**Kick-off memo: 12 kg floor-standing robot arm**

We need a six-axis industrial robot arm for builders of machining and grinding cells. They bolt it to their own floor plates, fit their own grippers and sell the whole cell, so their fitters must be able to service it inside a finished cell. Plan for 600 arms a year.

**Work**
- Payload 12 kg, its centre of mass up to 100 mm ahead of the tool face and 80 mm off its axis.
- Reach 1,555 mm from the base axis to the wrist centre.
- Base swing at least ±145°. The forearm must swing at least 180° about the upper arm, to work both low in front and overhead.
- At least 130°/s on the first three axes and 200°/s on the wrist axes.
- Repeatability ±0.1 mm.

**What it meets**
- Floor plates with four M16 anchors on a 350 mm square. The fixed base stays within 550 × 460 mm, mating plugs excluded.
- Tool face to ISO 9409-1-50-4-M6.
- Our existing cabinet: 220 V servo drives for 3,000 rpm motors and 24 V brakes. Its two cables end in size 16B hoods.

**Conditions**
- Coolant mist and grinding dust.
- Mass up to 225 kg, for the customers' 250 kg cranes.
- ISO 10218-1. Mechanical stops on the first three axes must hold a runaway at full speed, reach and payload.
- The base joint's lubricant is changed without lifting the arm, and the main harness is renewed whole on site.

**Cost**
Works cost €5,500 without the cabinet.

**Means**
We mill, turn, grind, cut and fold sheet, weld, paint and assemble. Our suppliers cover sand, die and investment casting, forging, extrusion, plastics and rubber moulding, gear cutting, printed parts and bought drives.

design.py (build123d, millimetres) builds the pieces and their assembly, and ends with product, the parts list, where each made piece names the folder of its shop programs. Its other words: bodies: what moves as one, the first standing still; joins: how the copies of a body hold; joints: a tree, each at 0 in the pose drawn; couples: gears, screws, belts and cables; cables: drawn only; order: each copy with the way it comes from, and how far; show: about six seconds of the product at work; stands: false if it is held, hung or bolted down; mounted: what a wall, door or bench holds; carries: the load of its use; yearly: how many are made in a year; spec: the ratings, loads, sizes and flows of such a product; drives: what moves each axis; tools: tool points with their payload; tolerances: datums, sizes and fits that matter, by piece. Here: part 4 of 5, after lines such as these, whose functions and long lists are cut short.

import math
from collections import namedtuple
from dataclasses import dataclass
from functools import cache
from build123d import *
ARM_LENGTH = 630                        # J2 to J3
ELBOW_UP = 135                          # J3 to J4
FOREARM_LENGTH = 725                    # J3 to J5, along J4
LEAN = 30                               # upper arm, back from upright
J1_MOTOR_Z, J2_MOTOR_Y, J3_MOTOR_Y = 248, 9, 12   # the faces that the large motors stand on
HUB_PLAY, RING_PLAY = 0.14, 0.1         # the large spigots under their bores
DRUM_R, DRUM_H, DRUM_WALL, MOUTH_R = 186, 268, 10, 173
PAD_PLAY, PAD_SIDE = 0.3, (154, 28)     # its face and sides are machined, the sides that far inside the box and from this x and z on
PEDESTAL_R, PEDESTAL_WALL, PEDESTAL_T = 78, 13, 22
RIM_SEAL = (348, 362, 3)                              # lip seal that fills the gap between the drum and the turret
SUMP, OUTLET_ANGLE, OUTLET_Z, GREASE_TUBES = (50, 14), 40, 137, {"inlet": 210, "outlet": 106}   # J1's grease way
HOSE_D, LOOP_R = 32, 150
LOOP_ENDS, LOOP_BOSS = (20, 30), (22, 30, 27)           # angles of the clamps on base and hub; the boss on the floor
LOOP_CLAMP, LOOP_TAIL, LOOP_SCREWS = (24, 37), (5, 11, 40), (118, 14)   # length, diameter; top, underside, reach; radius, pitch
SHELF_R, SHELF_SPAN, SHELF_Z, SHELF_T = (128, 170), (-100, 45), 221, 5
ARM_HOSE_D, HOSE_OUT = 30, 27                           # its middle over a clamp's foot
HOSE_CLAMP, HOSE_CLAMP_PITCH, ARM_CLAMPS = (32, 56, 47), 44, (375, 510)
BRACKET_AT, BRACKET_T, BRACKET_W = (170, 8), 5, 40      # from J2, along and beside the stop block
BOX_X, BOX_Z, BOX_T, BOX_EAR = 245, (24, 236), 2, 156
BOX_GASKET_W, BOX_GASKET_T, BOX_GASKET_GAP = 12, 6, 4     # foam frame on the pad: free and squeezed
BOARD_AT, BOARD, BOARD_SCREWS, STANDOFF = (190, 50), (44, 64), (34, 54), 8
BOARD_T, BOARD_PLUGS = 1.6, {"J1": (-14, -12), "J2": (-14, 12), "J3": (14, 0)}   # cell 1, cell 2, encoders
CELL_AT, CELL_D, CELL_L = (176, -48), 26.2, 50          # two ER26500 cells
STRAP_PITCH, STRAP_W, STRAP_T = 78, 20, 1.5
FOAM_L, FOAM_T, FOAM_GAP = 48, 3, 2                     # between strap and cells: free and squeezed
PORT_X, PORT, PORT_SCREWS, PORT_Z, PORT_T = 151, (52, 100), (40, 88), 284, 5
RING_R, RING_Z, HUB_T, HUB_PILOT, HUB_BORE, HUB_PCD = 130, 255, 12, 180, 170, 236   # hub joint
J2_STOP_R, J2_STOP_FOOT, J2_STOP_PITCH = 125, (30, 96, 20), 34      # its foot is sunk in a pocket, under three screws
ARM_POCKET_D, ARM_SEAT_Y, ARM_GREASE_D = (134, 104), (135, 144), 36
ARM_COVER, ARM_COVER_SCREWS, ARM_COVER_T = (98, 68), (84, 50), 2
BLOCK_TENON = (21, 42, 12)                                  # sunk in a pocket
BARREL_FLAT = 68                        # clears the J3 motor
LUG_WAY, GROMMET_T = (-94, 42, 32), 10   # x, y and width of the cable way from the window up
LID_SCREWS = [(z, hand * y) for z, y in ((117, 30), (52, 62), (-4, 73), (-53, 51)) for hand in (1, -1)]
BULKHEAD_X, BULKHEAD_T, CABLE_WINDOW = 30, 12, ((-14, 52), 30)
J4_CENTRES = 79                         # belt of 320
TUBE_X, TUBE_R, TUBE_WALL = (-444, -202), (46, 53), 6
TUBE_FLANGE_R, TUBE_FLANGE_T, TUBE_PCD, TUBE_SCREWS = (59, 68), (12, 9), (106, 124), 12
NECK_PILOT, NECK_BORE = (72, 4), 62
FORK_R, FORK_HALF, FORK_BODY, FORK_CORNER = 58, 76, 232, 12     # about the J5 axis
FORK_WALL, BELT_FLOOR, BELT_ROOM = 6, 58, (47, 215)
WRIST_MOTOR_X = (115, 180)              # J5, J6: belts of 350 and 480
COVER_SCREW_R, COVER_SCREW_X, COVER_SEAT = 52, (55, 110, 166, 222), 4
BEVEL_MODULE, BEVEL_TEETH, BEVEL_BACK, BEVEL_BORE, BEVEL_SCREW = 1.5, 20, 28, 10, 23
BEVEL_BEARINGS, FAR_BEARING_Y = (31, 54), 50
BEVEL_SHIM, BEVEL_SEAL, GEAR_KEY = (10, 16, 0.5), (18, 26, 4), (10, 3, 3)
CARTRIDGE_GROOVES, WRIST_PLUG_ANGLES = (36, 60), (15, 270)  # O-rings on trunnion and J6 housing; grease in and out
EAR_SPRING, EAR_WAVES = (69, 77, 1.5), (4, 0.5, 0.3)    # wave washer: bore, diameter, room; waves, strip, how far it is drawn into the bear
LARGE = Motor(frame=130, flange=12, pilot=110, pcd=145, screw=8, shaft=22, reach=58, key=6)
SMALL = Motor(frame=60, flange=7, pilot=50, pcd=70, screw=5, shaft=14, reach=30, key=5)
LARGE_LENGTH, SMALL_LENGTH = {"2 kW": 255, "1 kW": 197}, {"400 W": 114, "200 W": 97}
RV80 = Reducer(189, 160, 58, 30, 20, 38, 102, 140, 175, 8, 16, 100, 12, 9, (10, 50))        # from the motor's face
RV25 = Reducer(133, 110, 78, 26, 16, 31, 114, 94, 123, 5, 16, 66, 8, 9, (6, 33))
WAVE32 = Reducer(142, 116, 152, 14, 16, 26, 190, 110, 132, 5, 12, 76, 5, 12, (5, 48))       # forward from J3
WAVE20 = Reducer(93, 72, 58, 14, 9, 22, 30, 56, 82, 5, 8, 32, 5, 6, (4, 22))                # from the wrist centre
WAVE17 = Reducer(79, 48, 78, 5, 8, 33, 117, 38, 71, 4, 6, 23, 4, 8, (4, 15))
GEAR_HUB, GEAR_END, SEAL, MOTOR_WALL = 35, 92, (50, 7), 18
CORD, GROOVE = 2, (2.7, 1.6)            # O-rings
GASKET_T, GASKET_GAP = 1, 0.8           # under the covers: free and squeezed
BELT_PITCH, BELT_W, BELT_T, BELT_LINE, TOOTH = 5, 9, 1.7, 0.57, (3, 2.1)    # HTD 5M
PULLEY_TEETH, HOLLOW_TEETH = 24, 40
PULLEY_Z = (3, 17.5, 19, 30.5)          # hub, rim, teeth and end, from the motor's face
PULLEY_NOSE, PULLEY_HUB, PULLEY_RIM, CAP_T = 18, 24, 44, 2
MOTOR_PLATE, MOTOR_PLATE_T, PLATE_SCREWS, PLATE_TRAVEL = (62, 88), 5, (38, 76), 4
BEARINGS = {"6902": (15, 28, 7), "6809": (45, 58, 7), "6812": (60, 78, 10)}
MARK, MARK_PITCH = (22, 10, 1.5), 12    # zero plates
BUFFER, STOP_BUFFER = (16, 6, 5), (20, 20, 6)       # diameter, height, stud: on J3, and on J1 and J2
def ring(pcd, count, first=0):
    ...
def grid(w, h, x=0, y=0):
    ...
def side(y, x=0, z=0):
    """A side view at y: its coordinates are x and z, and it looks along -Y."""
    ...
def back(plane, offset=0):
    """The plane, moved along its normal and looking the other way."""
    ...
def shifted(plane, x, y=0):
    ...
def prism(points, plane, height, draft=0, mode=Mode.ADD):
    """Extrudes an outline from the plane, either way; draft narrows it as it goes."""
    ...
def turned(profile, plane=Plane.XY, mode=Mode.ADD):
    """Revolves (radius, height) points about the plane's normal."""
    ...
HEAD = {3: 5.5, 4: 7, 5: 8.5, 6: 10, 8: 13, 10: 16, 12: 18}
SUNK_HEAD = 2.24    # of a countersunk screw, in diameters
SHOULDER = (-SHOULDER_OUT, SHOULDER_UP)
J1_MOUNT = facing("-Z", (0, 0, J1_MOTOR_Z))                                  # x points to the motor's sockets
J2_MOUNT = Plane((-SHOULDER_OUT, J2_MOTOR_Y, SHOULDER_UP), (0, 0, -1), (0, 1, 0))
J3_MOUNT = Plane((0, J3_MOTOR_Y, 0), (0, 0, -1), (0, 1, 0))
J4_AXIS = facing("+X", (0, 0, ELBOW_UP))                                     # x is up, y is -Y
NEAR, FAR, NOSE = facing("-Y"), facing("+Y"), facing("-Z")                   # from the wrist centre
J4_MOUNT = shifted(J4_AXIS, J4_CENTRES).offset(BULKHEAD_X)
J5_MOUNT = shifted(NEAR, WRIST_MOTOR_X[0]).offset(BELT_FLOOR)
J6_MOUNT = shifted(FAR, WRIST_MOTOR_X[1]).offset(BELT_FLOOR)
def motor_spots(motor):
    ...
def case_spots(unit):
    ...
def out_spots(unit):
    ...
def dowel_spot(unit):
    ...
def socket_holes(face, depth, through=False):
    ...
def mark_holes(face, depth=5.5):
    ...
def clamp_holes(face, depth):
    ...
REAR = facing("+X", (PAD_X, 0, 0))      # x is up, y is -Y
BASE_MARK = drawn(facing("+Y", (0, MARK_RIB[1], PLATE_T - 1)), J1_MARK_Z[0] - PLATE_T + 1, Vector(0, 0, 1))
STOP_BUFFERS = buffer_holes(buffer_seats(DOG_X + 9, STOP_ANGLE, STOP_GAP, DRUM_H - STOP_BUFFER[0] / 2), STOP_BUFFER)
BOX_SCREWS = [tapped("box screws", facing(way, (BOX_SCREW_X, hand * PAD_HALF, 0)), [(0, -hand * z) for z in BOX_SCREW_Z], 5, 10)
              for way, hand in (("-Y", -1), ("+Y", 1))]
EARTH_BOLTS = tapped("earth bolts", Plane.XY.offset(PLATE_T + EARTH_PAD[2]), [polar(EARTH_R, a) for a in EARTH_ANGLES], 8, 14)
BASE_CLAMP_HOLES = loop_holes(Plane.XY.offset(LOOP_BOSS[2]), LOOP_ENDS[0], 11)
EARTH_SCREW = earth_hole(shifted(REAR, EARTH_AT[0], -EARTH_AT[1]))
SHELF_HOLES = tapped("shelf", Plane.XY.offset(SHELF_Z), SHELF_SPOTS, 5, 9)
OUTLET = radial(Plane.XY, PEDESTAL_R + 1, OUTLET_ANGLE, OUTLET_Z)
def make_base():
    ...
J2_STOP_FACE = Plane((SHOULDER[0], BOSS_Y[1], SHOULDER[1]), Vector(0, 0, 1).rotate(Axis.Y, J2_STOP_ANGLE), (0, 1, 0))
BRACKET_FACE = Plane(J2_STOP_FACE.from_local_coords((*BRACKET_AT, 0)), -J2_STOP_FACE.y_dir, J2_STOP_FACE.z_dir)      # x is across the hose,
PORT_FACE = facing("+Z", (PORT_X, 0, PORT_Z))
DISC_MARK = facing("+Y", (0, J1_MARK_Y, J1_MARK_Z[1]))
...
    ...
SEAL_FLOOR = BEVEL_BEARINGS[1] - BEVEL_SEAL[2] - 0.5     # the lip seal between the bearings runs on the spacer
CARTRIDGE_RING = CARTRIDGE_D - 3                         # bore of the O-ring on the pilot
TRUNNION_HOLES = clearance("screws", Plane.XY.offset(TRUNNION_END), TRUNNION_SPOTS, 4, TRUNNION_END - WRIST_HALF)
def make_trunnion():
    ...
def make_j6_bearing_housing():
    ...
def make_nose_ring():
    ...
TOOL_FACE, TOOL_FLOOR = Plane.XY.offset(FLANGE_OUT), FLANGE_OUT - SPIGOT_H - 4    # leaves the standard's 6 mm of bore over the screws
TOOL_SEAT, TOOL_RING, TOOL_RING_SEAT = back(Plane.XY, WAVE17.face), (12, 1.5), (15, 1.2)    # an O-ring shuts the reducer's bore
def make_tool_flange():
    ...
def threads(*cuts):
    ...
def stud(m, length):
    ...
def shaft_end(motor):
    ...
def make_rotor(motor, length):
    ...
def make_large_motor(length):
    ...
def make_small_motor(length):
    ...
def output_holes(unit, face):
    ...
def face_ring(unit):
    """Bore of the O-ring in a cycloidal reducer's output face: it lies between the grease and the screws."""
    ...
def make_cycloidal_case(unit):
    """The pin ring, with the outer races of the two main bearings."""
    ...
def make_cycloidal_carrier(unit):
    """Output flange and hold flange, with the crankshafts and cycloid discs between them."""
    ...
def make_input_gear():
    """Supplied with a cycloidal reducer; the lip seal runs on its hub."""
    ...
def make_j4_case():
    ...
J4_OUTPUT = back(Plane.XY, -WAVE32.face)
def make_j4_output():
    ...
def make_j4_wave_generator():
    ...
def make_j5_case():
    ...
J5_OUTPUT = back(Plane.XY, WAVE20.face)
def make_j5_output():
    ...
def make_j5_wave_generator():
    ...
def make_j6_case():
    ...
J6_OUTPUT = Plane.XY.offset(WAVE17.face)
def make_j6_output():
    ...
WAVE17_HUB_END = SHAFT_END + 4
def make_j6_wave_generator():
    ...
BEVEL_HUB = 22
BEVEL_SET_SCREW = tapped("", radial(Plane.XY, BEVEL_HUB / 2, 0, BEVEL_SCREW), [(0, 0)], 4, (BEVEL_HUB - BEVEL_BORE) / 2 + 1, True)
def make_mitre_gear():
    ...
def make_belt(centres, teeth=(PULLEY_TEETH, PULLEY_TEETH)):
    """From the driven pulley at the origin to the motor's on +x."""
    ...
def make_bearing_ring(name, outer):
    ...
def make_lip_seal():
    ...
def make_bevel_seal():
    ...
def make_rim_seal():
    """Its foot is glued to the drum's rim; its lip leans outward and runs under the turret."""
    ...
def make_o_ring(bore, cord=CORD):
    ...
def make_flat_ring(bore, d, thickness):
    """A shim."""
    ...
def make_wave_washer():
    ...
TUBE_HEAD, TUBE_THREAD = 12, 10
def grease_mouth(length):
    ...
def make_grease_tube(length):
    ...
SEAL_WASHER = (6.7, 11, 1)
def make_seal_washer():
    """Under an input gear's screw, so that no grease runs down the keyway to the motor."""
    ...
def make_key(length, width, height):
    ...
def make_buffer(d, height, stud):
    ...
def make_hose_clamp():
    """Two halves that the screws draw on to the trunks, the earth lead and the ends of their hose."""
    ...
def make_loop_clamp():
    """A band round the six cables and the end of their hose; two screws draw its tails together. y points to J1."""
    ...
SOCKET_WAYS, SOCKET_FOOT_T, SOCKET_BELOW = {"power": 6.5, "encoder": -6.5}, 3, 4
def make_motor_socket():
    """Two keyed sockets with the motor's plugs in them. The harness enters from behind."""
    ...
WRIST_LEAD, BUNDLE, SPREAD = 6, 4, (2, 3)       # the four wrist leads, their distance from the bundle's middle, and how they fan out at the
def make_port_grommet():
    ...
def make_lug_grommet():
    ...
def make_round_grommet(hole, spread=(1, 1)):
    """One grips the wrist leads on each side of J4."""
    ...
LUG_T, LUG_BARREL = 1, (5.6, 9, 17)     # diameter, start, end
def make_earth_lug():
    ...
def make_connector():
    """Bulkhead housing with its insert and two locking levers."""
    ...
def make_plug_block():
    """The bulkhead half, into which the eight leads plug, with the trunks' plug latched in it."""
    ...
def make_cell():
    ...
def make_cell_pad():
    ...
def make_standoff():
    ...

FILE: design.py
def make_clinch_nut(m):
    shank, body, height = CLINCH[m]
    with BuildPart() as nut:
        turned([(m / 2, -0.9), (shank / 2, -0.9), (shank / 2, 0), (body / 2, 0), (body / 2, height), (m / 2, height)])
    return nut.part


def hexagon(across):
    return ring(across / math.cos(math.pi / 6), 6)


KEYS = {3: 2.5, 4: 3, 5: 4, 6: 5, 8: 6, 10: 8, 12: 10}


@cache
def make_fastener(name):
    """A screw or dowel by its standard name, such as ISO4762 M8x35."""
    standard, size = name.split()
    d, length = (int(v) for v in size.lstrip("M").split("x"))
    tip = [(d / 2, -length, -min(0.12 * d, 0.6)), (0, -length)]
    with BuildPart() as part:
        if standard == "ISO2338":
            turned([(0, 0), (d / 2, 0, -d / 10), (d / 2, length, -d / 10), (0, length)])
        elif standard == "ISO4026":
            turned([(0, 0), (d / 2, 0), *tip])
            prism(hexagon(d / 2), Plane.XY, -d / 2, mode=Mode.SUBTRACT)
        elif standard == "ISO4017":
            turned([(0, 0), (d / 2, 0), *tip])
            prism(hexagon(HEAD[d]), Plane.XY, 0.66 * d)
        elif standard == "ISO10642":
            turned([(0, 0), (SUNK_HEAD * d / 2, 0), (d / 2, (1 - SUNK_HEAD) * d / 2), *tip])
            prism(hexagon(0.6 * d), Plane.XY, -0.45 * d, mode=Mode.SUBTRACT)
        elif standard == "ISO7380":
            turned([(0, 0.55 * d), (0.45 * d, 0.55 * d, 0.5 * d), (0.95 * d, 0.1 * d), (0.95 * d, 0), (d / 2, 0), *tip])
            prism(hexagon(0.62 * d), Plane.XY.offset(0.55 * d), -0.35 * d, mode=Mode.SUBTRACT)
        else:
            turned([(0, d), (HEAD[d] / 2, d, -d / 10), (HEAD[d] / 2, 0), (d / 2, 0), *tip])
            prism(hexagon(KEYS[d]), Plane.XY.offset(d), -0.55 * d, mode=Mode.SUBTRACT)
    return part.part


# ================================================================ where everything sits in the product
WORLD = Location()
ARM = Pos(SHOULDER[0], 0, SHOULDER[1]) * Rot(0, LEAN, 0)
ELBOW = ARM * Pos(0, 0, ARM_LENGTH)
WRIST = ELBOW * Pos(-FOREARM_LENGTH, 0, ELBOW_UP)
OVER = Rot(180, 0, 0)


def at(frame, plane, offset=0):
    return frame * plane.offset(offset).location


def up(height):
    return Pos(0, 0, height)


def pattern(frame, spots, height=0, turn=WORLD):
    return [frame * Pos(x, y, height) * turn for x, y in spots]


def into(frame, holes, lift=0):
    return [frame * place for place in holes.places(lift)]


J1, J2, J3, J4 = at(WORLD, J1_MOUNT), at(WORLD, J2_MOUNT), at(ELBOW, J3_MOUNT), at(ELBOW, J4_AXIS)
J2_OUT = J2 * Rot(0, 0, LEAN)
J5, FAR_EAR, J6 = (at(WRIST, plane) for plane in (NEAR, FAR, NOSE))
CROSS = FAR_EAR * Rot(0, 0, 180 / BEVEL_TEETH)      # half a tooth on, so that the mitre gears mesh
M4, M5, M6 = at(ELBOW, J4_MOUNT), at(WRIST, J5_MOUNT), at(WRIST, J6_MOUNT)      # the small motors
BELT_Z = (PULLEY_Z[2] + PULLEY_Z[3] - BELT_W) / 2
KEYED = [M4, M5, M6, CROSS * up(BELT_FLOOR), J5 * up(BELT_FLOOR)]               # the five small pulleys
CARTRIDGES = [CROSS, J6]
J2_STOP, J3_STOP = at(WORLD, J2_STOP_FACE, -J2_STOP_FOOT[2]), at(ARM, BLOCK_FACE, -BLOCK_TENON[2])
LID = at(ELBOW, ELBOW_REAR_FACE, GASKET_GAP)
COVERS = [ear * up(FORK_HALF + GASKET_GAP) for ear in (J5, FAR_EAR)]
UNDER_COVER = up(-(GASKET_GAP + GASKET_T) / 2)
MARKS = [at(WORLD, TURRET_MARK), *(at(ARM, face) for face in ARM_MARK_FACES), at(ELBOW, ELBOW_MARK), at(ELBOW, SEAM_MARKS[0]), J4 * RING_MARK.location,
         at(WORLD, BASE_MARK), at(WORLD, DISC_MARK), at(WRIST, FORK_MARK), at(WRIST, WRIST_MARK)]
BRACKET = at(WORLD, BRACKET_FACE)
LOOP_CLAMPS = [Rot(0, 0, angle) * Pos(LOOP_R, 0, z) * Rot(0, 0, 90)
               for angle, z in zip(LOOP_ENDS, (LOOP_BOSS[2] + LOOP_TAIL[1], RING_Z - HUB_T + LOOP_TAIL[0]))]
EARTHS = [at(WORLD, EARTH_SCREW.face), at(WORLD, TURRET_EARTH_SCREW.face), at(ARM, ARM_EARTH_SCREW.face)]
STRIPS = [at(WORLD, side(y)) for y in (-BOX_W, BOX_W + BOX_T)]
INLET_TUBE, OUTLET_TUBE = into(J1, HUB_INLET)[0], at(WORLD, OUTLET)

MOTOR_SOCKETS = [at(ELBOW, J4_SOCKET), *(at(WRIST, face) for face in WRIST_SOCKETS)]
CLAMPS = [at(BRACKET, BRACKET_CLAMP.face), *(at(ARM, face) for face in ARM_CLAMP_FACES)]
STRAP = at(WORLD, back(BOX_CELLS, -BOX_T)) * Rot(0, 0, 90)
CELLS = [STRAP * Pos(hand * STRAP_HALF / 2, 0, CELL_D / 2) * Rot(90, 0, 0) for hand in (1, -1)]
CIRCUIT = at(WORLD, back(BOX_BOARD), STANDOFF)
PLUG, LUG_GROMMET = at(ELBOW, PLUG_FACE), ELBOW * Pos(*LUG_WAY[:2], BARREL_FLAT - 1)
BULKHEAD_GROMMET = J4 * Pos(CABLE_WINDOW[0][0], -CABLE_WINDOW[0][1], BULKHEAD_X)
NECK_GROMMET = J4 * up(TUBE_X[0] - NECK_PILOT[1] + GROMMET_T)
BUFFERS = [at(J3_STOP, holes.face) for holes in BLOCK_BUFFERS]
TALL_BUFFERS = [at(block, holes.face) for block, cuts in ((WORLD, STOP_BUFFERS), (J2_STOP, J2_STOP_BUFFERS)) for holes in cuts]

# Socket cap screws are of class 12.9, zinc-flake coated or blackened. Screws that carry load or turn go in with thread locker.
# The earth screws' seats are left bare.
FASTENERS = {}      # name: standard size, the body that carries it, places


def fasten(name, size, body, *places):
    FASTENERS[name] = (size, body, [place for some in places for place in some])


def fasten_cycloidal(axis, mount, output, unit, case_body, carrier_body, grip, lengths):
    """The screws and the dowel of a large joint; grip is the metal under the carrier screws' heads."""
    fasten(f"{axis} case screw", f"ISO4762 M{unit.case_screw}x{lengths[0]}", case_body, pattern(mount, case_spots(unit), unit.seat + unit.flange))
    fasten(f"{axis} carrier screw", f"ISO4762 M{unit.out_screw}x{lengths[1]}", carrier_body, pattern(output, out_spots(unit), unit.face + grip))
    fasten(f"{axis} dowel", f"ISO2338 {unit.dowel[0]}x{2 * unit.dowel[0]}", carrier_body, pattern(output, dowel_spot(unit), unit.face + unit.dowel[0], OVER))
    fasten(f"{axis} motor screw", f"ISO4762 M{LARGE.screw}x{lengths[2]}", case_body, pattern(mount, motor_spots(LARGE), -LARGE.flange, OVER))
    fasten(f"{axis} gear screw", "ISO4762 M6x50", f"{axis} rotor", [mount * up(GEAR_END + SEAL_WASHER[2])])


fasten_cycloidal("J1", J1, J1, RV80, "turret", "base", PEDESTAL_T, (35, 40, 20))
fasten_cycloidal("J2", J2, J2_OUT, RV80, "turret", "upper arm", ARM_SEAT_Y[0] - J2_MOTOR_Y - RV80.face, (35, 40, 20))
fasten_cycloidal("J3", J3, J3, RV25, "elbow", "upper arm", ARM_SEAT_Y[1] - J3_MOTOR_Y - RV25.face, (25, 30, 25))
for axis, mount, body in (("J4", M4, "elbow"), ("J5", M5, "forearm"), ("J6", M6, "forearm")):
    fasten(f"{axis} motor screw", "ISO4762 M5x12", body, pattern(mount, motor_spots(SMALL), -SMALL.flange, OVER))
    fasten(f"{axis} plate screw", "ISO4762 M4x12", body, pattern(mount, grid(*PLATE_SCREWS), MOTOR_PLATE_T))
for body, place in zip(("J4 rotor", "J5 rotor", "J6 rotor", "cross shaft", "J5 input"), KEYED):
    fasten(f"{body[0].upper()}{body[1:]} cap screw", "ISO7380 M5x12", body, [place * up(PULLEY_Z[3] + CAP_T)])
for name, body, place in zip(("J2 fixed", "J2 moving", "J3 fixed", "J3 moving", "J4 fixed", "J4 moving", "J1 fixed", "J1 moving", "J5 fixed", "J5 moving"),
                             ("turret", "upper arm", "upper arm", "elbow", "elbow", "forearm", "base", "turret", "forearm", "wrist"), MARKS):
    fasten(f"{name} mark screw", "ISO7380 M3x6", body, into(place, mark_holes(Plane.XY), MARK[2]))
for name, body, places in (("Turret", "turret", CLAMPS[:1]), ("Arm", "upper arm", CLAMPS[1:])):
    fasten(f"{name} clamp screw", "ISO4762 M5x55", body, *(into(place, clamp_holes(Plane.XY, 0), HOSE_CLAMP[2]) for place in places))
for name, holes in zip(("Near", "Far"), BOX_SCREWS):
    fasten(f"{name} box screw", "ISO7380 M5x12", "base", into(WORLD, holes, PAD_PLAY + 2 * BOX_T))
for name, place in zip(("Near", "Far"), COVERS):
    fasten(f"{name} cover screw", "ISO4762 M3x10", "forearm", pattern(place, COVER_SPOTS, COVER_SEAT))
for name, body, place in zip(("Earth screw", "Turret earth screw", "Arm earth screw"), ("base", "turret", "upper arm"), EARTHS):
    fasten(name, "ISO4762 M5x10", body, [place * up(LUG_T)])
for name, body, places in (("Elbow", "elbow", MOTOR_SOCKETS[:1]), ("Wrist", "forearm", MOTOR_SOCKETS[1:])):
    fasten(f"{name} socket screw", "ISO4762 M3x8", body, *(into(place, socket_holes(Plane.XY, 0), SOCKET_FOOT_T) for place in places))
fasten("Base clamp screw", "ISO4762 M5x16", "base", into(WORLD, BASE_CLAMP_HOLES, LOOP_TAIL[1] - LOOP_TAIL[0]))
fasten("Shelf screw", "ISO10642 M5x12", "base", into(WORLD, SHELF_HOLES, SHELF_T))
fasten("J1 drain plug", "ISO4026 M8x8", "base", into(OUTLET_TUBE, grease_mouth(GREASE_TUBES["outlet"])))
fasten("Earth bolt", "ISO4017 M8x12", "base", into(WORLD, EARTH_BOLTS))
fasten("Connector screw", "ISO4762 M4x10", "base", *(into(WORLD, holes, 4) for holes in SOCKET_HOLES))
fasten("Strap screw", "ISO7380 M3x6", "base", into(WORLD, STRAP_HOLES))
fasten("Board screw", "ISO7380 M3x6", "base", pattern(CIRCUIT, grid(*BOARD_SCREWS), BOARD_T))
fasten("Hub screw", "ISO4762 M10x25", "turret", into(J1, HUB_HOLES[0]))
fasten("Bracket screw", "ISO4762 M6x16", "turret", into(WORLD, BRACKET_HOLES, BRACKET_T))
fasten("Loop clamp screw", "ISO4762 M5x16", "turret", into(J1, HUB_HOLES[-1], LOOP_TAIL[1] - LOOP_TAIL[0]))
fasten("Hub dowel", "ISO2338 8x20", "turret", into(J1, HUB_HOLES[1], -HUB_T - 11))
fasten("J1 grease plug", "ISO4026 M8x8", "turret", into(INLET_TUBE, grease_mouth(GREASE_TUBES["inlet"])))
fasten("J2 vent plug", "ISO4026 M8x12", "turret", into(WORLD, J2_VENT))
fasten("J2 stop screw", "ISO4762 M12x50", "turret", into(J2_STOP, J2_STOP_CUTS[1]))
fasten("Eye plug", "ISO4026 M10x10", "turret", into(WORLD, EYES, -3))
fasten("Port screw", "ISO4762 M4x10", "turret", into(WORLD, TURRET_ABOVE[-1], PORT_T))
fasten("J3 stop screw", "ISO4762 M10x40", "upper arm", into(J3_STOP, BLOCK_CUTS[1]))
fasten("Arm grease plug", "ISO4026 M8x10", "upper arm", *(into(ARM, holes) for holes in ARM_PLUGS))
fasten("Arm cover screw", "ISO7380 M5x10", "upper arm", *(into(ARM, holes, GASKET_GAP + ARM_COVER_T) for holes in ARM_COVER_HOLES))
fasten("J3 grease plug", "ISO4026 M8x12", "elbow", into(ELBOW, J3_PLUG))
fasten("Gauge screw", "ISO4762 M8x10", "elbow", into(ELBOW, GAUGE_HOLE))
fasten("Vent plug", "ISO7380 M8x12", "elbow", into(ELBOW, VENT_HOLE))
fasten("Plug block screw", "ISO4762 M4x10", "elbow", into(ELBOW, PLUG_HOLES, 4))
fasten("Elbow cover screw", "ISO4762 M4x12", "elbow", pattern(at(LID, LID_SEAT), LID_SCREWS))
fasten("J4 case screw", "ISO4762 M5x25", "elbow", pattern(J4, case_spots(WAVE32), -WAVE32.seat - WAVE32.flange, OVER))
fasten("Drive tube set screw", "ISO4026 M4x4", "J4 input", into(J4, DRIVE_SET_SCREWS, -FLAT))
fasten("J4 pulley screw", "ISO4762 M3x10", "J4 input", into(J4 * up(BULKHEAD_X), HOLLOW_PULLEY_HOLES))
fasten("J4 output screw", "ISO4762 M5x18", "forearm", into(J4, RING_HOLES[1]))
fasten("J4 dowel", "ISO2338 5x10", "forearm", into(J4, RING_DOWEL, -5))
fasten("Ring screw", "ISO4762 M5x20", "forearm", into(J4, RING_HOLES[2], TUBE_FLANGE_T[1]))
fasten("Ring dowel", "ISO2338 5x14", "forearm", into(J4, RING_HOLES[3], -7))
fasten("Neck screw", "ISO4762 M6x25", "forearm", pattern(at(WRIST, NECK_SEAT.face), TUBE_SPOTS[0]))
fasten("Throat plug", "ISO4026 M12x12", "forearm", into(WRIST, THROAT_HOLES))
fasten("Neck dowel", "ISO2338 5x14", "forearm", into(WRIST, FORK_NECK[3], -7))
fasten("J5 case screw", "ISO4762 M5x20", "forearm", pattern(J5, case_spots(WAVE20), WAVE20.seat + WAVE20.flange))
fasten("J5 output screw", "ISO4762 M5x16", "wrist", pattern(FAR_EAR, out_spots(WAVE20), J5_WEB))
fasten("J5 dowel", "ISO2338 4x8", "wrist", pattern(J5, dowel_spot(WAVE20), WAVE20.face - 4))
fasten("Trunnion screw", "ISO4762 M4x30", "wrist", into(FAR_EAR, TRUNNION_HOLES))
fasten("J6 case screw", "ISO4762 M4x25", "wrist", pattern(J6, case_spots(WAVE17), WAVE17.seat + WAVE17.flange))
fasten("Wrist grease plug", "ISO4026 M6x8", "wrist", *(into(WRIST, holes) for holes in WRIST_PLUGS))
ON_KEY = BEVEL_BORE / 2 - SHAFT_CUTS[1].depth + GEAR_KEY[2] + 4 - BEVEL_HUB / 2     # the set screws bear on the keys
fasten("Cross gear set screw", "ISO4026 M4x4", "cross shaft", into(CROSS, BEVEL_SET_SCREW, ON_KEY))
fasten("J6 gear set screw", "ISO4026 M4x4", "J6 input", into(J6, BEVEL_SET_SCREW, ON_KEY))
fasten("J6 input screw", "ISO7380 M5x12", "J6 input", [J6 * up(WAVE17_HUB_END)])
fasten("Nose set screw", "ISO4026 M3x6", "wrist", *(into(WRIST, holes, -RING_PLAY / 2) for holes in NOSE_SET_SCREWS))
fasten("Flange screw", "ISO4762 M4x16", "flange", pattern(J6, out_spots(WAVE17), TOOL_FLOOR))
fasten("J6 dowel", "ISO2338 4x8", "flange", pattern(J6, dowel_spot(WAVE17), WAVE17.face + 4, OVER))


def fitted(name):
    size, _, places = FASTENERS[name]
    return [place * make_fastener(size) for place in places]


if __name__ == "__main__":
    large_motor, large_rotor = make_large_motor(LARGE_LENGTH["2 kW"]), make_rotor(LARGE, LARGE_LENGTH["2 kW"])
    small_motor, small_rotor = make_small_motor(SMALL_LENGTH["400 W"]), make_rotor(SMALL, SMALL_LENGTH["400 W"])
    case, carrier, input_gear, lip_seal = make_cycloidal_case(RV80), make_cycloidal_carrier(RV80), make_input_gear(), make_lip_seal()
    zero_plate, clamp, buffer, cover, cell = make_zero_plate(), make_hose_clamp(), make_buffer(*BUFFER), make_wrist_cover(), make_cell()
    motor_plate, small_pulley, cap, standoff = make_motor_plate(), make_pulley(), make_pulley_cap(), make_standoff()
    shaft, spacer, mitre_gear, key = make_bevel_shaft(), make_bearing_spacer(), make_mitre_gear(), make_key(*SHAFT_KEY)
    gear_key, shim, bevel_seal, cartridge_ring = make_key(*GEAR_KEY), make_flat_ring(*BEVEL_SHIM), make_bevel_seal(), make_o_ring(CARTRIDGE_RING)
    connector, strip, earth_lug, stop_buffer = make_connector(), make_box_strip(), make_earth_lug(), make_buffer(*STOP_BUFFER)
    loop_clamp, arm_cover, arm_gasket, motor_socket = make_loop_clamp(), make_arm_cover(), make_arm_gasket(), make_motor_socket()
    inner_ring, outer_ring = make_bearing_ring("6902", False), make_bearing_ring("6902", True)
    case_ring, carrier_ring = make_o_ring(RV80.pilot), make_o_ring(face_ring(RV80))
    seal_washer, wrist_gasket, connector_nut, strap_nut = make_seal_washer(), make_wrist_gasket(), make_clinch_nut(4), make_clinch_nut(3)
    assembly = Compound(children=[
        WORLD * make_base(),  # Base-1
        WORLD * make_connector_box(),  # Connector box-1
        at(WORLD, shifted(REAR, BOX_MID), BOX_GASKET_GAP) * make_box_frame(),  # Box frame-1
        at(WORLD, shifted(REAR, BOX_MID)) * make_box_gasket(),  # Box gasket-1
        *[place * strip for place in STRIPS],  # Box strip
        at(WORLD, BOX_SOCKETS[0]) * connector,  # Connector-1
        at(WORLD, BOX_SOCKETS[1]) * connector,  # Signal connector-1
        *[place * OVER * connector_nut for holes in SOCKET_HOLES for place in into(WORLD, holes, -BOX_T)],  # Connector nut
        *[place * earth_lug for place in EARTHS],  # Earth lug
        STRAP * make_battery_strap(),  # Battery strap-1
        STRAP * up(STRAP_H) * make_cell_pad(),  # Cell pad-1
        *[place * strap_nut for place in into(STRAP, STRAP_NUTS)],  # Strap nut
        *[place * cell for place in CELLS],  # Cell
        CIRCUIT * make_backup_board(),  # Backup board-1
        *[place * standoff for place in pattern(CIRCUIT, grid(*BOARD_SCREWS), -STANDOFF)],  # Standoff
        J2_STOP * make_j2_stop(),  # J2 stop-1
        *[place * stop_buffer for place in TALL_BUFFERS],  # Stop buffer
        *[place * buffer for place in BUFFERS],  # Buffer
        up(DRUM_H) * make_rim_seal(),  # Rim seal-1
        up(SHELF_Z) * make_loop_shelf(),  # Loop shelf-1
        BRACKET * make_hose_bracket(),  # Hose bracket-1
        LOOP_CLAMPS[0] * loop_clamp,  # Base clamp-1
        LOOP_CLAMPS[1] * loop_clamp,  # Loop clamp-1
        INLET_TUBE * make_grease_tube(GREASE_TUBES["inlet"]),  # Grease inlet tube-1
        OUTLET_TUBE * make_grease_tube(GREASE_TUBES["outlet"]),  # Grease outlet tube-1
        *[place * clamp for place in CLAMPS],  # Harness clamp
        *[place * zero_plate for place in MARKS],  # Zero plate
        WORLD * make_turret(),  # Turret-1
        J1 * make_j1_hub(),  # J1 hub-1
        at(WORLD, PORT_FACE) * make_port_plate(),  # Port plate-1
        at(WORLD, PORT_FACE) * make_port_grommet(),  # Port grommet-1
        J1 * large_motor,  # J1 motor-1
        J1 * large_rotor,  # J1 rotor-1
        J1 * case,  # J1 reducer case-1
        J1 * carrier,  # J1 reducer carrier-1
        J1 * input_gear,  # J1 input gear-1
        J2 * large_motor,  # J2 motor-1
        J2 * large_rotor,  # J2 rotor-1
        J2 * case,  # J2 reducer case-1
        J2_OUT * carrier,  # J2 reducer carrier-1
        J2 * input_gear,  # J2 input gear-1
        *[mount * up(8) * lip_seal for mount in (J1, J2, J3)],  # Lip seal
        *[mount * up(GEAR_END) * seal_washer for mount in (J1, J2, J3)],  # Seal washer
        *[mount * up(RV80.seat + GROOVE[1] / 2) * case_ring for mount in (J1, J2)],  # Case O-ring
        *[mount * up(RV80.face - GROOVE[1] / 2) * carrier_ring for mount in (J1, J2)],  # Carrier O-ring
        ARM * make_upper_arm(),  # Upper arm-1
        *[at(ARM, face, GASKET_GAP) * arm_cover for face in ARM_COVER_FACES],  # Arm cover
        *[at(ARM, face, GASKET_GAP) * UNDER_COVER * arm_gasket for face in ARM_COVER_FACES],  # Arm gasket
        J3_STOP * make_j3_stop(),  # J3 stop-1
        ELBOW * make_elbow_housing(),  # Elbow housing-1
        LID * make_elbow_cover(),  # Elbow cover-1
        LID * UNDER_COVER * make_elbow_gasket(),  # Elbow gasket-1
        PLUG * make_plug_block(),  # Plug block-1
        *[place * motor_socket for place in MOTOR_SOCKETS],  # Motor socket
        LUG_GROMMET * make_lug_grommet(),  # Lug grommet-1
        BULKHEAD_GROMMET * make_round_grommet(CABLE_WINDOW[1]),  # Bulkhead grommet-1
        NECK_GROMMET * make_round_grommet(NECK_BORE, SPREAD),  # Neck grommet-1
        J3 * make_large_motor(LARGE_LENGTH["1 kW"]),  # J3 motor-1
        J3 * make_rotor(LARGE, LARGE_LENGTH["1 kW"]),  # J3 rotor-1
        J3 * make_cycloidal_case(RV25),  # J3 reducer case-1
        J3 * make_cycloidal_carrier(RV25),  # J3 reducer carrier-1
        J3 * input_gear,  # J3 input gear-1
        J3 * up(RV25.seat + GROOVE[1] / 2) * make_o_ring(RV25.pilot),  # J3 case O-ring-1
        J3 * up(RV25.face - GROOVE[1] / 2) * make_o_ring(face_ring(RV25)),  # J3 carrier O-ring-1
        M4 * small_motor,  # J4 motor-1
        M4 * small_rotor,  # J4 rotor-1
        J4 * up(BULKHEAD_X + BELT_Z) * make_belt(J4_CENTRES, (HOLLOW_TEETH, PULLEY_TEETH)),  # J4 belt-1
        J4 * up(BULKHEAD_X) * make_j4_pulley(),  # J4 pulley-1
        J4 * make_drive_tube(),  # Drive tube-1
        J4 * up(DRIVE_SHOULDER) * make_bearing_ring("6809", False),  # Tube bearing inner ring-1
        J4 * up(DRIVE_SHOULDER) * make_bearing_ring("6809", True),  # Tube bearing outer ring-1
        J4 * make_j4_case(),  # J4 reducer case-1
        J4 * make_j4_output(),  # J4 reducer output-1
        J4 * make_j4_wave_generator(),  # J4 wave generator-1
        J4 * make_j4_ring(),  # J4 ring-1
        J4 * make_guide_tube(),  # Guide tube-1
        J4 * make_forearm_tube(),  # Forearm tube-1
        WRIST * make_fork(),  # Fork-1
        *[place * cover for place in COVERS],  # Wrist cover
        *[place * UNDER_COVER * wrist_gasket for place in COVERS],  # Wrist gasket
        *[place * motor_plate for place in (M4, M5, M6)],  # Motor plate
        *[place * small_pulley for place in KEYED[:4]],  # Pulley
        KEYED[4] * make_j5_pulley(),  # J5 pulley-1
        *[place * up(PULLEY_Z[3]) * cap for place in KEYED],  # Pulley cap
        M5 * small_motor,  # J5 motor-1
        M5 * small_rotor,  # J5 rotor-1
        J5 * up(BELT_FLOOR + BELT_Z) * make_belt(WRIST_MOTOR_X[0]),  # J5 belt-1
        J5 * make_j5_case(),  # J5 reducer case-1
        J5 * make_j5_output(),  # J5 reducer output-1
        J5 * make_j5_wave_generator(),  # J5 wave generator-1
        M6 * make_small_motor(SMALL_LENGTH["200 W"]),  # J6 motor-1
        M6 * make_rotor(SMALL, SMALL_LENGTH["200 W"]),  # J6 rotor-1
        FAR_EAR * up(BELT_FLOOR + BELT_Z) * make_belt(WRIST_MOTOR_X[1]),  # J6 belt-1
        WRIST * make_wrist_body(),  # Wrist body-1
        FAR_EAR * make_trunnion(),  # Trunnion-1
        FAR_EAR * up(FAR_BEARING_Y) * make_bearing_ring("6812", False),  # Ear bearing inner ring-1
        FAR_EAR * up(FAR_BEARING_Y) * make_bearing_ring("6812", True),  # Ear bearing outer ring-1
        FAR_EAR * up(EAR_SHOULDER) * make_wave_washer(),  # Wave washer-1
        J6 * make_j6_bearing_housing(),  # J6 bearing housing-1
        *[place * shaft for place in CARTRIDGES],  # Bevel shaft
        *[place * mitre_gear for place in CARTRIDGES],  # Mitre gear
        *[place * spacer for place in CARTRIDGES],  # Bearing spacer
        *[at(place, SHAFT_CUTS[0].face, -SHAFT_CUTS[0].depth) * key for place in CARTRIDGES],  # Key
        *[at(place, SHAFT_CUTS[1].face, -SHAFT_CUTS[1].depth) * gear_key for place in CARTRIDGES],  # Gear key
        *[place * up(BEVEL_BACK) * shim for place in CARTRIDGES],  # Gear shim
        *[place * up(SEAL_FLOOR) * bevel_seal for place in CARTRIDGES],  # Cartridge seal
        *[place * up(z + GROOVE[0] / 2) * cartridge_ring for place, z in zip(CARTRIDGES, CARTRIDGE_GROOVES)],  # Cartridge O-ring
        *[place * up(z) * inner_ring for place in CARTRIDGES for z in BEVEL_BEARINGS],  # Shaft bearing inner ring
        *[place * up(z) * outer_ring for place in CARTRIDGES for z in BEVEL_BEARINGS],  # Shaft bearing outer ring
        J6 * make_j6_case(),  # J6 reducer case-1
        J6 * make_j6_output(),  # J6 reducer output-1
        J6 * make_j6_wave_generator(),  # J6 wave generator-1
        J6 * make_nose_ring(),  # Nose ring-1
        J6 * make_tool_flange(),  # Tool flange-1
        J6 * up(WAVE17.face + TOOL_RING_SEAT[1] / 2) * make_o_ring(*TOOL_RING),  # Flange O-ring-1
        *fitted("J1 case screw"),  # J1 case screw
        *fitted("J1 carrier screw"),  # J1 carrier screw
        *fitted("J1 dowel"),  # J1 dowel
        *fitted("J1 motor screw"),  # J1 motor screw
        *fitted("J1 gear screw"),  # J1 gear screw
        *fitted("J2 case screw"),  # J2 case screw
        *fitted("J2 carrier screw"),  # J2 carrier screw
        *fitted("J2 dowel"),  # J2 dowel
        *fitted("J2 motor screw"),  # J2 motor screw
        *fitted("J2 gear screw"),  # J2 gear screw
        *fitted("J3 case screw"),  # J3 case screw
        *fitted("J3 carrier screw"),  # J3 carrier screw
        *fitted("J3 dowel"),  # J3 dowel
        *fitted("J3 motor screw"),  # J3 motor screw
        *fitted("J3 gear screw"),  # J3 gear screw
        *fitted("J4 motor screw"),  # J4 motor screw
        *fitted("J4 plate screw"),  # J4 plate screw
        *fitted("J5 motor screw"),  # J5 motor screw
        *fitted("J5 plate screw"),  # J5 plate screw
        *fitted("J6 motor screw"),  # J6 motor screw
        *fitted("J6 plate screw"),  # J6 plate screw
        *fitted("J4 rotor cap screw"),  # J4 rotor cap screw
        *fitted("J5 rotor cap screw"),  # J5 rotor cap screw
        *fitted("J6 rotor cap screw"),  # J6 rotor cap screw
        *fitted("Cross shaft cap screw"),  # Cross shaft cap screw
        *fitted("J5 input cap screw"),  # J5 input cap screw
        *fitted("J2 fixed mark screw"),  # J2 fixed mark screw
        *fitted("J2 moving mark screw"),  # J2 moving mark screw
        *fitted("J3 fixed mark screw"),  # J3 fixed mark screw
        *fitted("J3 moving mark screw"),  # J3 moving mark screw
        *fitted("J4 fixed mark screw"),  # J4 fixed mark screw
        *fitted("J4 moving mark screw"),  # J4 moving mark screw
        *fitted("J1 fixed mark screw"),  # J1 fixed mark screw
        *fitted("J1 moving mark screw"),  # J1 moving mark screw
        *fitted("J5 fixed mark screw"),  # J5 fixed mark screw
        *fitted("J5 moving mark screw"),  # J5 moving mark screw
        *fitted("Turret clamp screw"),  # Turret clamp screw
        *fitted("Arm clamp screw"),  # Arm clamp screw
        *fitted("Near box screw"),  # Near box screw
        *fitted("Far box screw"),  # Far box screw
        *fitted("Near cover screw"),  # Near cover screw
        *fitted("Far cover screw"),  # Far cover screw
        *fitted("Base clamp screw"),  # Base clamp screw
        *fitted("Shelf screw"),  # Shelf screw
        *fitted("J1 drain plug"),  # J1 drain plug
        *fitted("Earth screw"),  # Earth screw
        *fitted("Turret earth screw"),  # Turret earth screw
        *fitted("Arm earth screw"),  # Arm earth screw
        *fitted("Elbow socket screw"),  # Elbow socket screw
        *fitted("Wrist socket screw"),  # Wrist socket screw
        *fitted("Earth bolt"),  # Earth bolt
        *fitted("Connector screw"),  # Connector screw
        *fitted("Strap screw"),  # Strap screw
        *fitted("Board screw"),  # Board screw
        *fitted("Hub screw"),  # Hub screw
        *fitted("Bracket screw"),  # Bracket screw
        *fitted("Loop clamp screw"),  # Loop clamp screw
        *fitted("Hub dowel"),  # Hub dowel
        *fitted("J1 grease plug"),  # J1 grease plug
        *fitted("J2 vent plug"),  # J2 vent plug
        *fitted("J2 stop screw"),  # J2 stop screw
        *fitted("Eye plug"),  # Eye plug

        *fitted("Port screw"),  # Port screw
        *fitted("J3 stop screw"),  # J3 stop screw
        *fitted("Arm grease plug"),  # Arm grease plug
        *fitted("Arm cover screw"),  # Arm cover screw
        *fitted("J3 grease plug"),  # J3 grease plug
        *fitted("Gauge screw"),  # Gauge screw
        *fitted("Vent plug"),  # Vent plug
        *fitted("Plug block screw"),  # Plug block screw
        *fitted("Elbow cover screw"),  # Elbow cover screw
        *fitted("J4 case screw"),  # J4 case screw
        *fitted("Drive tube set screw"),  # Drive tube set screw
        *fitted("J4 pulley screw"),  # J4 pulley screw
        *fitted("J4 output screw"),  # J4 output screw
        *fitted("J4 dowel"),  # J4 dowel
        *fitted("Ring screw"),  # Ring screw
        *fitted("Ring dowel"),  # Ring dowel
        *fitted("Neck screw"),  # Neck screw
        *fitted("Throat plug"),  # Throat plug
        *fitted("Neck dowel"),  # Neck dowel
        *fitted("J5 case screw"),  # J5 case screw
        *fitted("J5 output screw"),  # J5 output screw
        *fitted("J5 dowel"),  # J5 dowel
        *fitted("Trunnion screw"),  # Trunnion screw
        *fitted("J6 case screw"),  # J6 case screw
        *fitted("Wrist grease plug"),  # Wrist grease plug
        *fitted("Cross gear set screw"),  # Cross gear set screw
        *fitted("J6 gear set screw"),  # J6 gear set screw
        *fitted("J6 input screw"),  # J6 input screw
        *fitted("Nose set screw"),  # Nose set screw
        *fitted("Flange screw"),  # Flange screw
        *fitted("J6 dowel"),  # J6 dowel
    ])


# ================================================================ the product
def copies(name, *numbers):
    return [f"{name}-{n}" for n in numbers or range(1, len(FASTENERS[name][2]) + 1)]


def one(*names):
    return [f"{name}-1" for name in names]


def spot(frame, *point):
    return [round(v, 2) for v in (frame * Pos(*point)).position]


def way(frame, *direction):
    return [round(v, 5) for v in ((frame * Pos(*direction or (0, 0, 1))).position - frame.position).normalized()]


WHITE, BLACK, ZINC = "#f0f0ee paint", "#1e1e20 paint", "zinc steel"
# The foundry supplies its A356 castings aged to T6 and its iron stress relieved; neither is a step of the shop
MADE = {
    "Base": ("ductile iron", WHITE), "Turret": ("ductile iron", WHITE), "J1 hub": ("ductile iron", "blackened steel"),
    "Upper arm": ("ductile iron", WHITE), "Arm cover": ("steel DC01", WHITE), "Connector box": ("steel DC01", WHITE),
    "Elbow housing": ("aluminium A356", WHITE), "Elbow cover": ("aluminium A356", WHITE), "J4 ring": ("aluminium 6061-T6", WHITE),
    "Forearm tube": ("aluminium A356", WHITE), "Fork": ("aluminium A356", WHITE), "Wrist body": ("aluminium A356", WHITE),
    "Wrist cover": ("ABS", "#2a6cc0 plastic"), "Nose ring": ("aluminium 6061-T6", WHITE), "Tool flange": ("steel C45", "blackened steel"),
    "Battery strap": ("steel DC01", ZINC), "Backup board": ("FR4", "green plastic"), "Port plate": ("acetal (POM)", "black plastic"),
    "Arm gasket": ("rubber NBR", "black rubber"), "Elbow gasket": ("rubber NBR", "black rubber"), "Wrist gasket": ("rubber NBR", "black rubber"),
    "Motor plate": ("mild steel S235", ZINC), "Pulley cap": ("steel DC01", ZINC), "Zero plate": ("stainless steel 304", "stainless steel"),
    "Box strip": ("steel DC01", WHITE), "Box frame": ("mild steel S235", WHITE), "Box gasket": ("foam", "black rubber"),
    "Hose bracket": ("mild steel S235", ZINC), "Loop shelf": ("acetal (POM)", "black plastic"),
    "J2 stop": ("steel C45", WHITE), "J3 stop": ("steel C45", WHITE),
    "Pulley": ("aluminium 7075-T6", "aluminium"), "J4 pulley": ("aluminium 7075-T6", "aluminium"), "J5 pulley": ("aluminium 7075-T6", "aluminium"),
    "Drive tube": ("steel C45", "blackened steel"), "Guide tube": ("aluminium 6061-T6", "aluminium"), "Bevel shaft": ("alloy steel 42CrMo4", "blackened steel"),
    "Bearing spacer": ("steel C45", "blackened steel"), "Trunnion": ("steel C45", "blackened steel"), "J6 bearing housing": ("steel C45", "blackened steel")}
pieces = {name: {"folder": name.lower().replace(" ", "_"), "material": material, "finish": finish} for name, (material, finish) in MADE.items()}
pieces |= {name: {"bought": size, "finish": "blackened steel" if size.endswith("M3x10") or "Flange" in name or "motor" in name else ZINC}
           for name, (size, _, _) in FASTENERS.items()}


def buy(name, what, grams, finish="steel", material="steel", **more):
    pieces[name] = {"bought": what, "material": material, "finish": finish, "grams": grams, **more}


for axis, motor, power, grams in (("J1", LARGE, "2 kW", (8400, 2600)), ("J2", LARGE, "2 kW", (8400, 2600)), ("J3", LARGE, "1 kW", (6200, 1600)),
                                  ("J4", SMALL, "400 W", (1200, 300)), ("J5", SMALL, "400 W", (1200, 300)), ("J6", SMALL, "200 W", (980, 220))):
    what = f"AC servo motor {motor.frame} flange 220 V {power} 3000 rpm with 24 V brake and 17-bit absolute encoder"
    buy(f"{axis} motor", what, grams[0], BLACK, "aluminium")
    buy(f"{axis} rotor", what, grams[1], threads=threads(shaft_end(motor)))
for axis, unit, size, grams in (("J1", RV80, "RV-80N", (3600, 5700)), ("J2", RV80, "RV-80N", (3600, 5700)), ("J3", RV25, "RV-25N", (1600, 2200))):
    what = f"cycloidal reducer of the {size} size, ratio 121, with main bearings, output seal and input gear"
    buy(f"{axis} reducer case", what, grams[0])
    buy(f"{axis} reducer carrier", what, grams[1], threads=threads(output_holes(unit, Plane.XY.offset(unit.face))))
    buy(f"{axis} input gear", what, 340)
for axis, unit, size, face, grams in (("J4", WAVE32, "32 hollow shaft ratio 30", J4_OUTPUT, (1500, 950, 650)),
                                      ("J5", WAVE20, "20 input shaft ratio 80", J5_OUTPUT, (480, 300, 170)),
                                      ("J6", WAVE17, "17 ratio 50", J6_OUTPUT, (430, 130, 120))):
    what = f"strain wave reducer size {size}, sealed, with crossed-roller bearing"
    buy(f"{axis} reducer case", what, grams[0])
    buy(f"{axis} reducer output", what, grams[1], threads=threads(output_holes(unit, face)))
    buy(f"{axis} wave generator", what, grams[2], threads=threads(SHAFT_END_HOLE) if axis == "J5" else [])
for axis, length in (("J4", 320), ("J5", 350), ("J6", 480)):
    buy(f"{axis} belt", f"toothed belt HTD {length}-5M-9", round(length * 0.036), "black rubber", "rubber")
for name, size, kind, grams in (("Shaft", "6902", "2RS C3", 8), ("Tube", "6809", "2RS", 20), ("Ear", "6812", "2RS C3", 52)):
    for part in ("inner", "outer"):
        buy(f"{name} bearing {part} ring", "ball bearing {}-{} {} x {} x {}".format(size, kind, *BEARINGS[size]), grams)
for name, length in GREASE_TUBES.items():
    buy(f"Grease {name} tube", f"grease fitting extension M8, {length} long", round(0.24 * length + 8), ZINC, threads=stud(8, TUBE_THREAD) + threads(grease_mouth(length)))
buy("Wave washer", "bearing preload wave washer {} x {} x {}, 3 free, 120 N".format(*EAR_SPRING[:2], EAR_WAVES[1]), 4, material="spring steel", flexible=True)
buy("Mitre gear", "mitre gear module 1.5, 20 teeth, hardened, bore 10 with keyway", 45, threads=threads(BEVEL_SET_SCREW))
buy("Key", "parallel key DIN 6885 A 5 x 5 x 16", 3)
buy("Gear key", "parallel key DIN 6885 A 3 x 3 x 10", 0.7)
buy("Gear shim", "shim ring DIN 988 {} x {} x {}".format(*BEVEL_SHIM), 0.5)
buy("Cartridge seal", "shaft seal {} x {} x {} NBR".format(*BEVEL_SEAL), 2, "black rubber", "rubber NBR")
buy("Rim seal", "moulded NBR lip seal ring {} x {} for a gap of {}".format(*RIM_SEAL), 16, "black rubber", "rubber NBR")
buy("Lip seal", "shaft seal 35 x 50 x 7 FKM", 12, "black rubber", "rubber FKM")
for name, size, grams in (("Buffer", BUFFER, 4), ("Stop buffer", STOP_BUFFER, 14)):
    buy(name, "polyurethane buffer {} x {} with M{} stud, 90 Shore A".format(*size), grams, "black rubber", "polyurethane rubber", threads=stud(size[2], size[2]))
buy("Port grommet", "split cable grommet for six cables", 16, "black rubber", "rubber EPDM")
buy("Lug grommet", "split cable grommet for two cables", 11, "black rubber", "rubber EPDM")
buy("Bulkhead grommet", "split cable grommet 32 for four cables", 8, "black rubber", "rubber EPDM")
buy("Neck grommet", "split cable grommet 64 for four cables", 36, "black rubber", "rubber EPDM")
buy("Seal washer", "bonded seal washer M6 {} x {} x {}".format(*SEAL_WASHER), 0.5)
buy("Earth lug", "toothed ring terminal M5 for 4 mm2", 1.5, "steel", "copper")
for name in ("Base clamp", "Loop clamp"):
    buy(name, f"P-clamp for a {HOSE_D} hose, with a split insert for six cables", 16, "black plastic", "PA6")
buy("Harness clamp", f"split clamp for a {ARM_HOSE_D} hose, with an insert for three cables", 55, "black plastic", "PA6")
for name, insert in (("Connector", "400 V insert with 6 x 40 A, 20 x 16 A, 8 x 10 A and earth"), ("Signal connector", "250 V insert with 72 x 10 A")):
    buy(name, f"heavy-duty connector size 16B, coded, bulkhead housing with levers, {insert}", 330, "#3a3a3c paint", "aluminium")
buy("Motor socket", "keyed socket pair 250 V 10 A with plugs, 6 poles for motor and brake, 7 for the encoder", 14, "black plastic", "PA6")
buy("Plug block", "hybrid bulkhead connector 250 V 16 A, with one latched plug for the two trunks and eight keyed plugs for the leads", 90, "black plastic", "PA6")
buy("Cell pad", f"self-adhesive EPDM foam tape {STRAP_W} x {FOAM_T}", 0.5, "black rubber", "foam")
buy("Cell", "primary lithium cell ER26500 3.6 V 8.5 Ah with leads and fuse", 55, "purple plastic")
pieces |= {"Standoff": {"bought": f"STANDOFF M3x{STANDOFF}"}, "Connector nut": {"bought": "CLINCH M4"}, "Strap nut": {"bought": "CLINCH M3"},
           "Cartridge O-ring": {"bought": f"ORING {CARTRIDGE_RING}x{CORD}"}, "Flange O-ring": {"bought": "ORING {}x{}".format(*TOOL_RING)},
           "Case O-ring": {"bought": f"ORING {RV80.pilot}x{CORD}"}, "Carrier O-ring": {"bought": f"ORING {face_ring(RV80)}x{CORD}"},
           "J3 case O-ring": {"bought": f"ORING {RV25.pilot}x{CORD}"}, "J3 carrier O-ring": {"bought": f"ORING {face_ring(RV25)}x{CORD}"}}

bodies = {
    "base": one("Base", "J1 reducer carrier", "Carrier O-ring"),
    "turret": one("Turret", "J1 hub", "J2 stop", "Port plate", "Port grommet", "J1 motor", "J2 motor", "J1 reducer case", "J2 reducer case", "Harness clamp",
                  "Hose bracket", "Loop clamp", "Grease inlet tube")
              + copies("Lip seal", 1, 2) + copies("Case O-ring", 1, 2) + copies("Zero plate", 1, 8) + copies("Stop buffer", 3, 4) + ["Earth lug-2"],
    "upper arm": one("Upper arm", "J3 stop", "J2 reducer carrier", "J3 reducer carrier", "J3 carrier O-ring") + ["Carrier O-ring-2", "Earth lug-3"]
                 + copies("Zero plate", 2, 3) + copies("Harness clamp", 2, 3) + copies("Buffer", 1, 2) + copies("Arm cover", 1, 2) + copies("Arm gasket", 1, 2),
    "elbow": one("Elbow housing", "Elbow cover", "Plug block", "Lug grommet", "J3 motor", "J3 reducer case", "J3 case O-ring", "J4 motor", "Motor plate", "J4 belt",
                 "Tube bearing outer ring", "J4 reducer case", "Elbow gasket", "Bulkhead grommet", "Motor socket") + ["Lip seal-3"] + copies("Zero plate", 4, 5),
    "forearm": one("J4 ring", "Guide tube", "Forearm tube", "Fork", "J4 reducer output", "J5 motor", "J6 motor", "J5 belt", "J6 belt", "J5 reducer case",
                   "Ear bearing outer ring", "Wave washer", "Neck grommet")
               + copies("Wrist cover", 1, 2) + copies("Wrist gasket", 1, 2) + copies("Motor plate", 2, 3) + copies("Motor socket", 2, 3) + copies("Zero plate", 6, 9),
    "wrist": one("Wrist body", "J5 reducer output", "Trunnion", "Ear bearing inner ring", "J6 bearing housing", "J6 reducer case", "Nose ring")
             + copies("Shaft bearing outer ring", 1, 2, 3, 4) + copies("Cartridge seal", 1, 2) + copies("Cartridge O-ring", 1, 2) + ["Zero plate-10"],
    "flange": one("Tool flange", "J6 reducer output", "Flange O-ring"),
    **{f"J{n} rotor": one(f"J{n} rotor", f"J{n} input gear") + copies("Seal washer", n) for n in (1, 2, 3)},
    **{f"J{n + 3} rotor": [f"J{n + 3} rotor-1", f"Pulley-{n}", f"Pulley cap-{n}"] for n in (1, 2, 3)},
    "J4 input": one("J4 wave generator", "Drive tube", "J4 pulley", "Tube bearing inner ring"),
    "J5 input": one("J5 wave generator", "J5 pulley") + ["Pulley cap-5"],
    "cross shaft": one("Bevel shaft", "Mitre gear", "Bearing spacer", "Key", "Gear key", "Gear shim") + ["Pulley-4", "Pulley cap-4"] + copies("Shaft bearing inner ring", 1, 2),
    "J6 input": ["Bevel shaft-2", "Mitre gear-2", "Bearing spacer-2", "Key-2", "Gear key-2", "Gear shim-2", "J6 wave generator-1"] + copies("Shaft bearing inner ring", 3, 4)}
for name, (_, body, _) in FASTENERS.items():
    bodies[body] += copies(name)

PRESSED = [("Guide tube-1", "J4 ring-1"), ("Lip seal-1", "J1 hub-1"), ("Lip seal-2", "Turret-1"), ("Lip seal-3", "Elbow housing-1"),
           ("Port grommet-1", "Turret-1"), ("Lug grommet-1", "Elbow housing-1"), ("Bulkhead grommet-1", "Elbow housing-1"), ("Neck grommet-1", "Forearm tube-1"),
           ("J1 dowel-1", "Base-1"), ("J2 dowel-1", "Upper arm-1"), ("J3 dowel-1", "Upper arm-1"), ("Hub dowel-1", "Turret-1"),
           ("J4 dowel-1", "J4 ring-1"), ("Ring dowel-1", "J4 ring-1"), ("Neck dowel-1", "Fork-1"), ("J5 dowel-1", "Wrist body-1"),
           ("Tube bearing outer ring-1", "Elbow housing-1"), ("Ear bearing inner ring-1", "Trunnion-1"), ("J6 dowel-1", "Tool flange-1"),
           ("Cartridge seal-1", "Trunnion-1"), ("Cartridge seal-2", "J6 bearing housing-1"),
           *((copy, "Trunnion-1") for copy in copies("Shaft bearing outer ring", 1, 2)),
           *((copy, "J6 bearing housing-1") for copy in copies("Shaft bearing outer ring", 3, 4)),
           *((copy, "Connector box-1") for copy in copies("Standoff", 1, 2, 3, 4) + copies("Connector nut", *range(1, 9))),
           *((copy, "Battery strap-1") for copy in copies("Strap nut", 1, 2))]
GLUED = [("Cell pad-1", "Battery strap-1"), ("Box gasket-1", "Base-1"), ("Rim seal-1", "Base-1")]


def hinge(name, on, moves, frame, axis=(0, 0, 1), **more):
    return {"name": name, "type": "hinge", "on": on, "moves": moves, "at": spot(frame, 0, 0, 0), "axis": way(frame, *axis), **more}


def spindle(name, on, frame):
    return hinge(name, on, name, frame)


def reducer(follows, drive, ratio, *between):
    return {"follows": follows, "drive": drive, "ratio": ratio, "between": one(*between), "unit": True}


def drive(axis, rated, peak, speed, **more):
    return {"joint": axis, "by": one(f"{axis} motor", f"{axis} rotor"), "rated": rated, "peak": peak, "speed": speed, "brake": True, **more}


# ---------------------------------------------------------------- order of assembly
def put(names, frame, travel):
    """Copies that come from the frame's +z side, or from its -z side if the travel is negative."""
    return {"put": names, "from": way(frame, 0, 0, travel), "travel": abs(travel)}


def screw(*names, travel=80):
    return [put(copies(name), FASTENERS[name][2][0], travel) for name in names]


def screw_beside(name, frame):
    """Screws round a tube, each brought in from its own side."""
    places = FASTENERS[name][2]
    sides = [way(frame, *(frame.inverse() * place).position.to_tuple()[:2], 0) for place in places]
    return [{"put": [copy], "path": [[25 * v for v in way(place)], [40 * v for v in out]]} for copy, place, out in zip(copies(name), places, sides)]


def group(name, first, steps, frame, travel):
    """Built on the bench, then put in as one."""
    return [{"group": name, "steps": [{"put": first}, *steps]}, put([f"@{name}"], frame, travel)]


def bearing(name, n=1):
    return [f"{name} bearing inner ring-{n}", f"{name} bearing outer ring-{n}"]


def large_drive(axis, mount, n, rings):
    """Seal, reducer and motor of a large joint, into their housing."""
    return [put([f"Lip seal-{n}"], mount, -320), put(rings[:1], mount, 120),
            put(one(f"{axis} reducer case", f"{axis} reducer carrier", f"{axis} input gear"), mount, 160), *screw(f"{axis} case screw"),
            put(one(f"{axis} motor", f"{axis} rotor"), mount, -340), *screw(f"{axis} motor screw", travel=320),
            put(copies("Seal washer", n), mount, 40), *screw(f"{axis} gear screw"), put(rings[1:], mount, 40)]


def small_drive(axis, mount, n):
    """A small motor on its plate, with its pulley."""
    steps = [put([f"Motor plate-{n}"], mount, 50), *screw(f"{axis} motor screw", travel=130), put([f"Pulley-{n}"], mount, 50)]
    return [*group(f"{axis} motor unit", one(f"{axis} motor", f"{axis} rotor"), steps, mount, 200), *screw(f"{axis} plate screw")]


def belt(axis, *caps):
    """The belt slides on over the pulleys' open ends, and then the caps that keep it there."""
    return [put(one(f"{axis} belt"), KEYED[caps[0][0] - 1], 40),
            *(step for n, name in caps for step in (put([f"Pulley cap-{n}"], KEYED[n - 1], 40), *screw(f"{name} cap screw")))]


def each(names, places, travel=30):
    """Copies that each come along their own z."""
    return [put([name], place, travel) for name, place in zip(names, places)]


def cartridge_steps(frame, n, set_screw):
    def key(name, travel):
        return {"put": [f"{name}-{n}"], "path": [[5 * v for v in way(frame, 1, 0, 0)], [travel * v for v in way(frame)]]}

    return [put([f"Cartridge seal-{n}"], frame, 50), put([f"Cartridge O-ring-{n}"], frame, -50), put(bearing("Shaft", 2 * n - 1), frame, -40),
            put([f"Bevel shaft-{n}"], frame, -90), put([f"Bearing spacer-{n}"], frame, 70), put(bearing("Shaft", 2 * n), frame, 50),
            put([f"Gear shim-{n}"], frame, -30), key("Gear key", -30), put([f"Mitre gear-{n}"], frame, -40), *screw(set_screw), key("Key", 40)]


def earth(n, name):
    return [put([f"Earth lug-{n}"], EARTHS[n - 1], 50), *screw(name)]


def mark(n, name):
    return [put([f"Zero plate-{n}"], MARKS[n - 1], 30), *screw(f"{name} mark screw", travel=30)]


base_steps = [
    *screw("J1 dowel", travel=160), {"put": one("Base clamp"), "path": [[0, 0, 40], [0, -30, 0], [150, 0, 0]]}, *screw("Base clamp screw", travel=260),
    put(one("Loop shelf"), WORLD, 70), *screw("Shelf screw"), put(one("Grease outlet tube"), OUTLET_TUBE, 130), *screw("J1 drain plug"),
    *screw("Earth bolt", travel=30), *earth(1, "Earth screw"), *each(copies("Stop buffer", 1, 2), TALL_BUFFERS, 20),
    *mark(7, "J1 fixed"), put(one("Rim seal"), WORLD, 20)]
turret_steps = [
    *screw("Hub dowel"), put(one("J1 hub"), J1, 100), *screw("Hub screw"), *screw("J2 vent plug", travel=300),
    *large_drive("J1", J1, 1, one("Case O-ring", "Carrier O-ring")), put(one("Grease inlet tube"), WORLD, 280), *screw("J1 grease plug"),
    put(one("Loop clamp"), J1, 110), *screw("Loop clamp screw"), *screw("Eye plug", travel=30),
    *large_drive("J2", J2, 2, ["Case O-ring-2", "Carrier O-ring-2"]), *mark(1, "J2 fixed"), *mark(8, "J1 moving"),
    *group("J2 stop unit", one("J2 stop"), each(copies("Stop buffer", 3, 4), TALL_BUFFERS[2:]), J2_STOP, 40), *screw("J2 stop screw"),
    *earth(2, "Turret earth screw"), put(one("Port grommet"), WORLD, 60), put(one("Port plate"), WORLD, 60), *screw("Port screw"),
    put(one("Hose bracket"), BRACKET, 40), *screw("Bracket screw"), put(one("Harness clamp"), CLAMPS[0], 40), *screw("Turret clamp screw")]
